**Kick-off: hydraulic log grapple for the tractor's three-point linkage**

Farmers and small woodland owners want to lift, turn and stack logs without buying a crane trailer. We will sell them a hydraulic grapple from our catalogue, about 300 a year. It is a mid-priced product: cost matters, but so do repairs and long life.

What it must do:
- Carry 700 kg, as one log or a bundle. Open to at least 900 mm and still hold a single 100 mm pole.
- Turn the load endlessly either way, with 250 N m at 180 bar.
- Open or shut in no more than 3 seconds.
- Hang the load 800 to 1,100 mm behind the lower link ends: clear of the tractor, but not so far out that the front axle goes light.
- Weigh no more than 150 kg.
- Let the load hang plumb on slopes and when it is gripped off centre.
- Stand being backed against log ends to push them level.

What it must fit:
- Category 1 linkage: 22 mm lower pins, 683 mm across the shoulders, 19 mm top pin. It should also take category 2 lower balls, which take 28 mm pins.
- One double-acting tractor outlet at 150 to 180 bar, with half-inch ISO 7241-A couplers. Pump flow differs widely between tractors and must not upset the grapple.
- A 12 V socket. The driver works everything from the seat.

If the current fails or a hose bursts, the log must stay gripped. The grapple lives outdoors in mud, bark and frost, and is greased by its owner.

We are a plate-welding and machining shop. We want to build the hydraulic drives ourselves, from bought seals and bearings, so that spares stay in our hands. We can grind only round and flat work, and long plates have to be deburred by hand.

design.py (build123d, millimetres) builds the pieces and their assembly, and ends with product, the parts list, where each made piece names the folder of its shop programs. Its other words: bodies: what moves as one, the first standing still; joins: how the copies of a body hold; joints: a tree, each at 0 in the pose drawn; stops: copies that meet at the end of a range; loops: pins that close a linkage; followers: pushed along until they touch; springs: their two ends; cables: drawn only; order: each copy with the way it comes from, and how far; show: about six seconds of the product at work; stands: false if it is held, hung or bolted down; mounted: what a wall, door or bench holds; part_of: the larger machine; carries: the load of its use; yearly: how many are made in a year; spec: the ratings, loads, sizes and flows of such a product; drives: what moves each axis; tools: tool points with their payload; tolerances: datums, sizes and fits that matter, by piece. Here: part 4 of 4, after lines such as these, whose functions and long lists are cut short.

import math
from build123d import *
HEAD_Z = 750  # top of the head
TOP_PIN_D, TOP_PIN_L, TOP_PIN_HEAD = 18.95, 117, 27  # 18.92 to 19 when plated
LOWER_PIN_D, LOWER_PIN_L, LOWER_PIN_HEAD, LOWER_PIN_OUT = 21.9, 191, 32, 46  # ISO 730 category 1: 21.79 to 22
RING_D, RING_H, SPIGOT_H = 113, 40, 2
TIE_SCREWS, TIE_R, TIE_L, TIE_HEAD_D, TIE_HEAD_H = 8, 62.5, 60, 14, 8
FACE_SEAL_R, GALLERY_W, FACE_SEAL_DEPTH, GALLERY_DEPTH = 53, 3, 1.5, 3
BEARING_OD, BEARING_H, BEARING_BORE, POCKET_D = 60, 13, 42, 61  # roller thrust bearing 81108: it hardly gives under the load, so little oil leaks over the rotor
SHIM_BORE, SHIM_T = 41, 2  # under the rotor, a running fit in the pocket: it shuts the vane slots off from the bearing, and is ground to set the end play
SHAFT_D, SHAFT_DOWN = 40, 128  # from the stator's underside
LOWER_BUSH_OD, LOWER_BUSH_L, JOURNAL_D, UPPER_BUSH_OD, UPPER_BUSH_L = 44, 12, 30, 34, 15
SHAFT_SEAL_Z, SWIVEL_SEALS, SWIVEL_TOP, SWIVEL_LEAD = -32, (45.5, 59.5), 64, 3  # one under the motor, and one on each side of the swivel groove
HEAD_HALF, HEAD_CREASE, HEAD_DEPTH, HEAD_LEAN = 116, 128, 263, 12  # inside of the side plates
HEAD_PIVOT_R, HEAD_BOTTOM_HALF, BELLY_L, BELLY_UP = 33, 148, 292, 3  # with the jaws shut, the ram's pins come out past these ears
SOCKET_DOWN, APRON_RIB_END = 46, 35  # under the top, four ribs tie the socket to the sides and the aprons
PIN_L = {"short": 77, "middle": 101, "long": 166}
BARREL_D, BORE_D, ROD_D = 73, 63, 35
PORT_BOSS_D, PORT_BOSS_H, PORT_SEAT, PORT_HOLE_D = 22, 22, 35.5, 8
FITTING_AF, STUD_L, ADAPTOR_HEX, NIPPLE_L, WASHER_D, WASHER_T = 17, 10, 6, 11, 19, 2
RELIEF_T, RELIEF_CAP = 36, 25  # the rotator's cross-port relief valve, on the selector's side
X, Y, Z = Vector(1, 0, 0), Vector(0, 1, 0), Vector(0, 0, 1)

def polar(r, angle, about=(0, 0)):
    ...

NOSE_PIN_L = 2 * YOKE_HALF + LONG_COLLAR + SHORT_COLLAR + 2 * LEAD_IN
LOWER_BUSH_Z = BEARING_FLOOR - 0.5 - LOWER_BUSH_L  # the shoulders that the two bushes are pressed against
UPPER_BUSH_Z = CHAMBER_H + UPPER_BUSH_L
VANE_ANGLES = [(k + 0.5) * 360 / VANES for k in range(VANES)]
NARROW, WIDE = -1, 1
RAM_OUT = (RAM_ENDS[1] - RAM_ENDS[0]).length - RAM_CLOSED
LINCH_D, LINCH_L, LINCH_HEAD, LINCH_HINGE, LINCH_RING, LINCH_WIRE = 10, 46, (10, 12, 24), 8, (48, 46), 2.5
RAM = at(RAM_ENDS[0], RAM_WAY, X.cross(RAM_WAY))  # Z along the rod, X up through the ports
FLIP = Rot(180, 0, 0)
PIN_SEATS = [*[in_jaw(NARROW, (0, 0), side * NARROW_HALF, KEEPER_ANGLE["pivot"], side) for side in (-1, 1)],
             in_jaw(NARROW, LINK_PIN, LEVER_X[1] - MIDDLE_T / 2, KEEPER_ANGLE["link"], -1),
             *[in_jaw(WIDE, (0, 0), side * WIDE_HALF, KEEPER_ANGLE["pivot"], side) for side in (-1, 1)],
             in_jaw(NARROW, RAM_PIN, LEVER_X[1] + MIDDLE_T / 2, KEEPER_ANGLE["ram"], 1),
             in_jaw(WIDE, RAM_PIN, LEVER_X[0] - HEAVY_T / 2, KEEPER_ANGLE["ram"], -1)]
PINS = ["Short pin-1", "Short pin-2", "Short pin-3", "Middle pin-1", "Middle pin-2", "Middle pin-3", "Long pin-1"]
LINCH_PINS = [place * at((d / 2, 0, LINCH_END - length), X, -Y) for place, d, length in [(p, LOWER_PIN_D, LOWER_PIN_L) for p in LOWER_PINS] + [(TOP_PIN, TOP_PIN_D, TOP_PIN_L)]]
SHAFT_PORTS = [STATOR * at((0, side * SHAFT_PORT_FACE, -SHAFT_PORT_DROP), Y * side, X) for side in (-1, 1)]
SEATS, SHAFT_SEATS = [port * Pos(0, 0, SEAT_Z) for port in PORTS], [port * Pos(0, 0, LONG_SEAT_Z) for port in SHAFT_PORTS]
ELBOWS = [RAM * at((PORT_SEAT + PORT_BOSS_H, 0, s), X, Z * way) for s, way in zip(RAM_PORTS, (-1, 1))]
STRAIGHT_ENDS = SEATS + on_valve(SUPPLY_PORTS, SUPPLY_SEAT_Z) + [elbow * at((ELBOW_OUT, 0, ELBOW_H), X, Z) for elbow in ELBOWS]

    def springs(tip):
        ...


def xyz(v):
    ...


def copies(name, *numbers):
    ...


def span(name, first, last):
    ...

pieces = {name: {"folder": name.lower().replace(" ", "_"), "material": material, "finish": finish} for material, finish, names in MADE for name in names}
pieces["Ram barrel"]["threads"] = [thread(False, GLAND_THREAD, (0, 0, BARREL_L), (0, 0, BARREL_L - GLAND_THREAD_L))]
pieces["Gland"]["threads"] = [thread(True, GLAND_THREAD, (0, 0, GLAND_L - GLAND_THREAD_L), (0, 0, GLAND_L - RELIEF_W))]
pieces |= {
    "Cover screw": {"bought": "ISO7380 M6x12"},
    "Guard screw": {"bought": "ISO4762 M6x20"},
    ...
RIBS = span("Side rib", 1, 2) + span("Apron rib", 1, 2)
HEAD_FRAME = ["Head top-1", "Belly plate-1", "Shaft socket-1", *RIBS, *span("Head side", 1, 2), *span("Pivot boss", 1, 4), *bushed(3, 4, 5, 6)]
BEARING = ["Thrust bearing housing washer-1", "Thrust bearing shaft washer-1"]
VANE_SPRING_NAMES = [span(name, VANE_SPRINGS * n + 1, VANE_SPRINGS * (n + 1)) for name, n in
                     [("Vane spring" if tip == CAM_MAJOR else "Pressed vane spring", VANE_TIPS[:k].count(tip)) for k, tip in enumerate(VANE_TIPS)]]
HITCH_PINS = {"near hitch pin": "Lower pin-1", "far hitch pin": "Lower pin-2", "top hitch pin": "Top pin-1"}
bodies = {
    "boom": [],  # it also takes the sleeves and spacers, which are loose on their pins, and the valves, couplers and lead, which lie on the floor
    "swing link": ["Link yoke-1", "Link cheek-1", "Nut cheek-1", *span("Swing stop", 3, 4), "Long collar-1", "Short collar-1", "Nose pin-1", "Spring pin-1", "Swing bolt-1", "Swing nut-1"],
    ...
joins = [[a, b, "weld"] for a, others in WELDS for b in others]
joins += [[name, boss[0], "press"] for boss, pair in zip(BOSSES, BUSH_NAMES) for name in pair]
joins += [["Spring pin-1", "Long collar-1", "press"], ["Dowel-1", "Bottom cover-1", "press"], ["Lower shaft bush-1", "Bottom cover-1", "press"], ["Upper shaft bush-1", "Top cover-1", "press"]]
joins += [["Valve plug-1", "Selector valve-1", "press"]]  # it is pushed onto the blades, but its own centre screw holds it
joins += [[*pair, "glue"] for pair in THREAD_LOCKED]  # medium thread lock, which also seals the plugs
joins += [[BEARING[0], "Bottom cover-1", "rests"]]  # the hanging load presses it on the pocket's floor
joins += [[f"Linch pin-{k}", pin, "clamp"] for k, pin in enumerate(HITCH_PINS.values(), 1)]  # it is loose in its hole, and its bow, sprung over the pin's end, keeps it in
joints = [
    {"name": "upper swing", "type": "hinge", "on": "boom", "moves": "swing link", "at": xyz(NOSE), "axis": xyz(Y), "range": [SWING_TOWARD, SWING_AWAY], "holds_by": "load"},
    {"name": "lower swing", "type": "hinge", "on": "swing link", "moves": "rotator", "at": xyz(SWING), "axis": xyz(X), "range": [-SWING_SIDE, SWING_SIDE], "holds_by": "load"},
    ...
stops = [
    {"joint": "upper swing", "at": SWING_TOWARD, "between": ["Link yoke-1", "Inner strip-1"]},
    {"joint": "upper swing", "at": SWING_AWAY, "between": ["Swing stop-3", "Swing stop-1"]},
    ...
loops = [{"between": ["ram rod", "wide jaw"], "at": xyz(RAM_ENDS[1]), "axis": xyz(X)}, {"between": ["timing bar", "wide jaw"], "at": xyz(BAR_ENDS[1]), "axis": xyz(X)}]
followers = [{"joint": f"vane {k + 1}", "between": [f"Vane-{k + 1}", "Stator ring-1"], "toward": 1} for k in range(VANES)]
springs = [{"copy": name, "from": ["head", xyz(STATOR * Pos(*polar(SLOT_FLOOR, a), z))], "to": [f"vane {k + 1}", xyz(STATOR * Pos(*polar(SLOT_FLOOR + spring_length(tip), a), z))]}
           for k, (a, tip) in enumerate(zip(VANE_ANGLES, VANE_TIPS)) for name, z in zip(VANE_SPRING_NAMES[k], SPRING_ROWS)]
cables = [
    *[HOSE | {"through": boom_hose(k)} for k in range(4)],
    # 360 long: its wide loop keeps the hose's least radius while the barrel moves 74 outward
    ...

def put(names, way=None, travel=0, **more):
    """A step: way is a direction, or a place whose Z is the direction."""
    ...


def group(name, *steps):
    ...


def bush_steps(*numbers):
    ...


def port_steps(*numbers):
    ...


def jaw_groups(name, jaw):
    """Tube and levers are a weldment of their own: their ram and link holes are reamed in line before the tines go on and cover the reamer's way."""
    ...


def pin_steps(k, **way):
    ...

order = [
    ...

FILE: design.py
    group("head", put("Head top-1"), put("Shaft socket-1", Z, SOCKET_DOWN + 5), put(RIBS, -Z, 60), put("Head side-1", -X, 40), put("Head side-2", X, 40), put(copies("Pivot boss", 1, 3), -X, 60), put(copies("Pivot boss", 2, 4), X, 60),
          put("Belly plate-1", -Z, 30), *bush_steps(3, 4, 5, 6)),
    *jaw_groups("narrow jaw", NARROW), *jaw_groups("wide jaw", WIDE),
    group("timing bar", put("Timing bar-1"), put(span("Bar eye", 1, 2), X, 50), *bush_steps(9, 10)),
    *[group(f"pin {k}", put(pin), put(f"Pin keeper-{k}", PIN_SEATS[k - 1], 10)) for k, pin in enumerate(PINS, 1)],
    # Ram. The barrel is honed right through once its port bosses are welded on, and only then gets its base
    group("gland", put("Gland-1"), put("Rod seal-1", RAM, 30), put("Rod wiper-1", RAM, 10), put("Gland O-ring-1", RAM * FLIP, 30)),
    group("piston", put("Piston-1"), put("Guide ring-1", in_place="opened"), put("Piston seal-1", RAM * FLIP, 15), put("Piston seal-2", RAM, 15)),
    group("rod", put("Piston rod-1"), put("Ram eye-2", RAM, 20), *bush_steps(8), put("@gland", RAM * FLIP, 300), put("Piston O-ring-1", RAM * FLIP, 50), put("@piston", RAM * FLIP, 70), put("Piston nut-1", RAM * FLIP, 30)),
    group("ram", put("Ram barrel-1"), put(span("Port boss", 1, 2), ELBOWS[0], 10), put("Ram base-1", RAM * FLIP, 20), put("Ram eye-1", RAM * FLIP, 20), *bush_steps(7), put("@rod", RAM, 300),
          put("Hose-burst valve-1", ELBOWS[0], PORT_BOSS_H + 5), put(span("Elbow", 1, 2), ELBOWS[0], 15)),
    # Rotator, from the bottom cover up. Each vane is pushed in and caught by its end hole on the fitter's pin ring, which is lifted off once the stator ring is on
    group("rotor", put("Rotor shaft-1"), put("Shaft plug-1", Z, 10), put("Swivel O-ring-1", Z, 55), put("Swivel O-ring-2", Z, 40), put(span("Swivel seal", 1, 2), in_place="opened"),
          *[step for k, a in enumerate(VANE_ANGLES) for step in (put(VANE_SPRING_NAMES[k], polar(1, a), 25), put(f"Vane-{k + 1}", polar(1, a), 25))], put("Stator ring-1", Z, 100)),
    group("top cover", put("Top cover-1"), put("Upper shaft bush-1", -Z, 55), put("Cover plug-1", -Z, 10), put("Housing O-ring-2", -Z, 6), *bush_steps(2)),
    group("rotator", put("Bottom cover-1"), put("Lower shaft bush-1", Z, 32), put("Shaft O-ring-1", -Z, 20), put("Shaft seal-1", in_place="opened"), put("Shaft wiper-1", -Z, 10), put(BEARING, Z, 20), put("Bearing shim-1", Z, 6), put("Housing O-ring-1", Z, 6), put("Dowel-1", Z, 12),
          put("@rotor", Z, 140), put("@top cover", Z, 60), put(span("Tie screw", 1, TIE_SCREWS), -Z, 70), put("Loop guard-1", Z, 120), put(span("Guard screw", 1, 2), Z, 25), *port_steps(1, 2, 3, 4),
          *[put(f"Long adaptor-{k}", port, STUD_L + 5) for k, port in enumerate(SHAFT_PORTS, 1)]),
    # Grapple. The fitter pins both jaws into the head, shuts them, and puts in the ram's pins, which then clear the head's ears.
    group("wide jaw with ram", put("@wide jaw"), put("@ram", -Y, 100), put("@timing bar", -Y, 100), *pin_steps(7, way=-X, travel=270)),
    group("grapple", put("@wide jaw with ram"), put("@head", -Y, 560), put("@narrow jaw", -Y, 150),
          *pin_steps(6, path=[[PIN_L["middle"] + 2, 0, 0], [0, -100, 170]], aside={name: [0, 28, -42] for name in HEAD_FRAME}),
          *pin_steps(1), *pin_steps(2), *pin_steps(4), *pin_steps(5), *pin_steps(3, path=[[-PIN_L["short"] - 1, 0, 0], [0, -120, -120]]),
          put("@rotator", Z, 70), put("Cross bolt-1", -Y, 100), put("Cross nut-1", Y, 35), put("Bent hose end-1", -Y, 12), put("Bent hose end-2", Y, 12),
          put("Hose end-7", STRAIGHT_ENDS[6], 12), put("Hose end-8", STRAIGHT_ENDS[7], 12)),
    # Hanging it on the boom
    put("@swing link", -Z, 90), put("Nose pin-1", -Y, NOSE_PIN_L + 5), put("Spring pin-1", -X, 45), put("@grapple", -Z, 90), put("Swing bolt-1", -X, 110), put("Swing nut-1", X, 40),
    # Hoses, clamps, cover, valves and hitch pins. Hose ends and plugs come crimped on their hoses, which are drawn up the boom one by one on a wire that was laid in before it was closed
    put(span("Hose end", 1, 4), -X, 12), put("Clamp plate-1", X, 40), *[put(f"Clamp half-{k}", X, 40) for k in range(1, 5)], put("Clamp plate-2", X, 40), put("Clamp bolt-1", Z, 100), put("Lock nut-8", -Z, 22),
    put("Nose clamp-1", Z, 30), put("Nose clamp-2", Z, 30), put("Hose cover-1", Z, 30), put(span("Cover screw", 1, 2), Z, 15),
    put("Selector valve-1", Z, 100), put("Valve plug-1", Z, 30), put(span("Supply flow control", 1, 2), X, STUD_L + 5), put(span("Hose end", 5, 6), X, 12), put("Relief valve-1", -X, 20), put(span("Flow control", 1, 2), -X, RELIEF_T + 15),
    *[put([f"{pair} socket-{k}", f"{pair} plug-{k}"], Z, STUD_L + 5) for pair in ("Jaw", "Rotator") for k in (1, 2)],
    put([*span("Coupler", 1, 2), "Push button-1", "Power plug-1"], Z, 40),
    put(span("Pin sleeve", 1, 2), X, 70), put("Lower pin-1", -Y, LOWER_PIN_L), put("Lower pin-2", Y, LOWER_PIN_L), put("Top pin-1", Y, TOP_PIN_L + 5),
    put("Pin spacer-1", Y, 75), put("Pin spacer-2", -Y, 75),
    *[put([f"Linch pin-{k}", f"Linch pin clip-{k}"], place, LINCH_L + 5) for k, place in enumerate(LINCH_PINS, 1)],
]

PAYLOAD_KG, PRESSURE = 700, 180
RAM_PUSH = round(PRESSURE / 10 * math.pi * BORE_D ** 2 / 4, -3)
product = {
    "name": "Three-point-hitch hydraulic log grapple with rotator",
    "yearly": 300,
    "pieces": pieces,
    "bodies": bodies,
    "joins": joins,
    "joints": joints,
    "stops": stops,
    "loops": loops,
    "followers": followers,
    "springs": springs,
    "cables": cables,
    "order": order,
    "drives": [
        {"joint": "rotator", "by": ["Stator ring-1", "Rotor shaft-1"], "rated": 210, "peak": 250, "speed": 180, "brake": False},
        {"joint": "ram", "by": ["Ram barrel-1", "Piston rod-1"], "rated": RAM_PUSH * 150 // PRESSURE, "peak": RAM_PUSH, "speed": 80, "brake": False},  # shutting; it opens with 39 kN at most
    ],
    "tools": [{"on": "Belly plate-1", "at": [0, 0, HEAD_Z - HEAD_DEPTH + BELLY_UP], "payload_kg": PAYLOAD_KG}],  # the log is pressed up against this plate, but the jaws bear its weight
    "carries": [{"on": ["Narrow jaw blade-1", "Wide jaw blade-1"], "newtons": round(PAYLOAD_KG * 9.81)}],
    "show": [
        {"move": {"ram": -RAM_OUT}, "seconds": 0.5},
        {"move": {"ram": 125}, "seconds": 1.7},
        {"move": {"rotator": 180, "upper swing": 12}, "seconds": 1.5},
        {"move": {"rotator": 360, "upper swing": 0, "lower swing": 10}, "seconds": 1.5},
        {"move": {"ram": 0, "lower swing": 0}, "seconds": 1.3},
    ],
    "spec": {
        "grams": 130000,
        "volts": 12,
        "watts": 30,  # the valve's coil; the oil brings up to 4.5 kW
        "use": "vehicle, outdoor",
        "loads": [{"in": "Ram barrel-1", "bar": PRESSURE}, {"in": "Stator ring-1", "bar": PRESSURE}, {"joint": "rotator", "newton_metres": 250}],
        "flows": [{"of": "hydraulic oil", "bar": PRESSURE, "in": xyz(a * Pos(0, 0, -3)), "out": xyz(b * Pos(0, 0, -3)), "bore": 4} for a, b in zip(SEATS[1:3], SHAFT_SEATS)],
    },
    "tolerances": {name: {"general": "ISO 2768-mK", "datums": [[0, -FACE_SEAL_R - GALLERY_W, 0], [0, RING_D / 2, -way * SPIGOT_H / 2]],
                          "features": [{"at": [0, 0, -way * SPIGOT_H / 2], "d": RING_D, "size": "H7"}, *[{"at": [0, 0, z], "d": d, "size": "H7", "position": 0.03, "ra": ra} for z, d, ra in bores]]}
                   for name, way, bores in (("Top cover", 1, [(SWIVEL_SEALS[1] - RING_H, SHAFT_D, 0.4), (UPPER_BUSH_Z - UPPER_BUSH_L / 2, UPPER_BUSH_OD, 1.6)]),
                                            ("Bottom cover", -1, [(-SHIM_T / 2, POCKET_D, 1.6), (LOWER_BUSH_Z + LOWER_BUSH_L / 2, LOWER_BUSH_OD, 1.6)]))},
    "stands": False,
    "part_of": "tractor",
    "mounted": [*HITCH_PINS.values()],
}
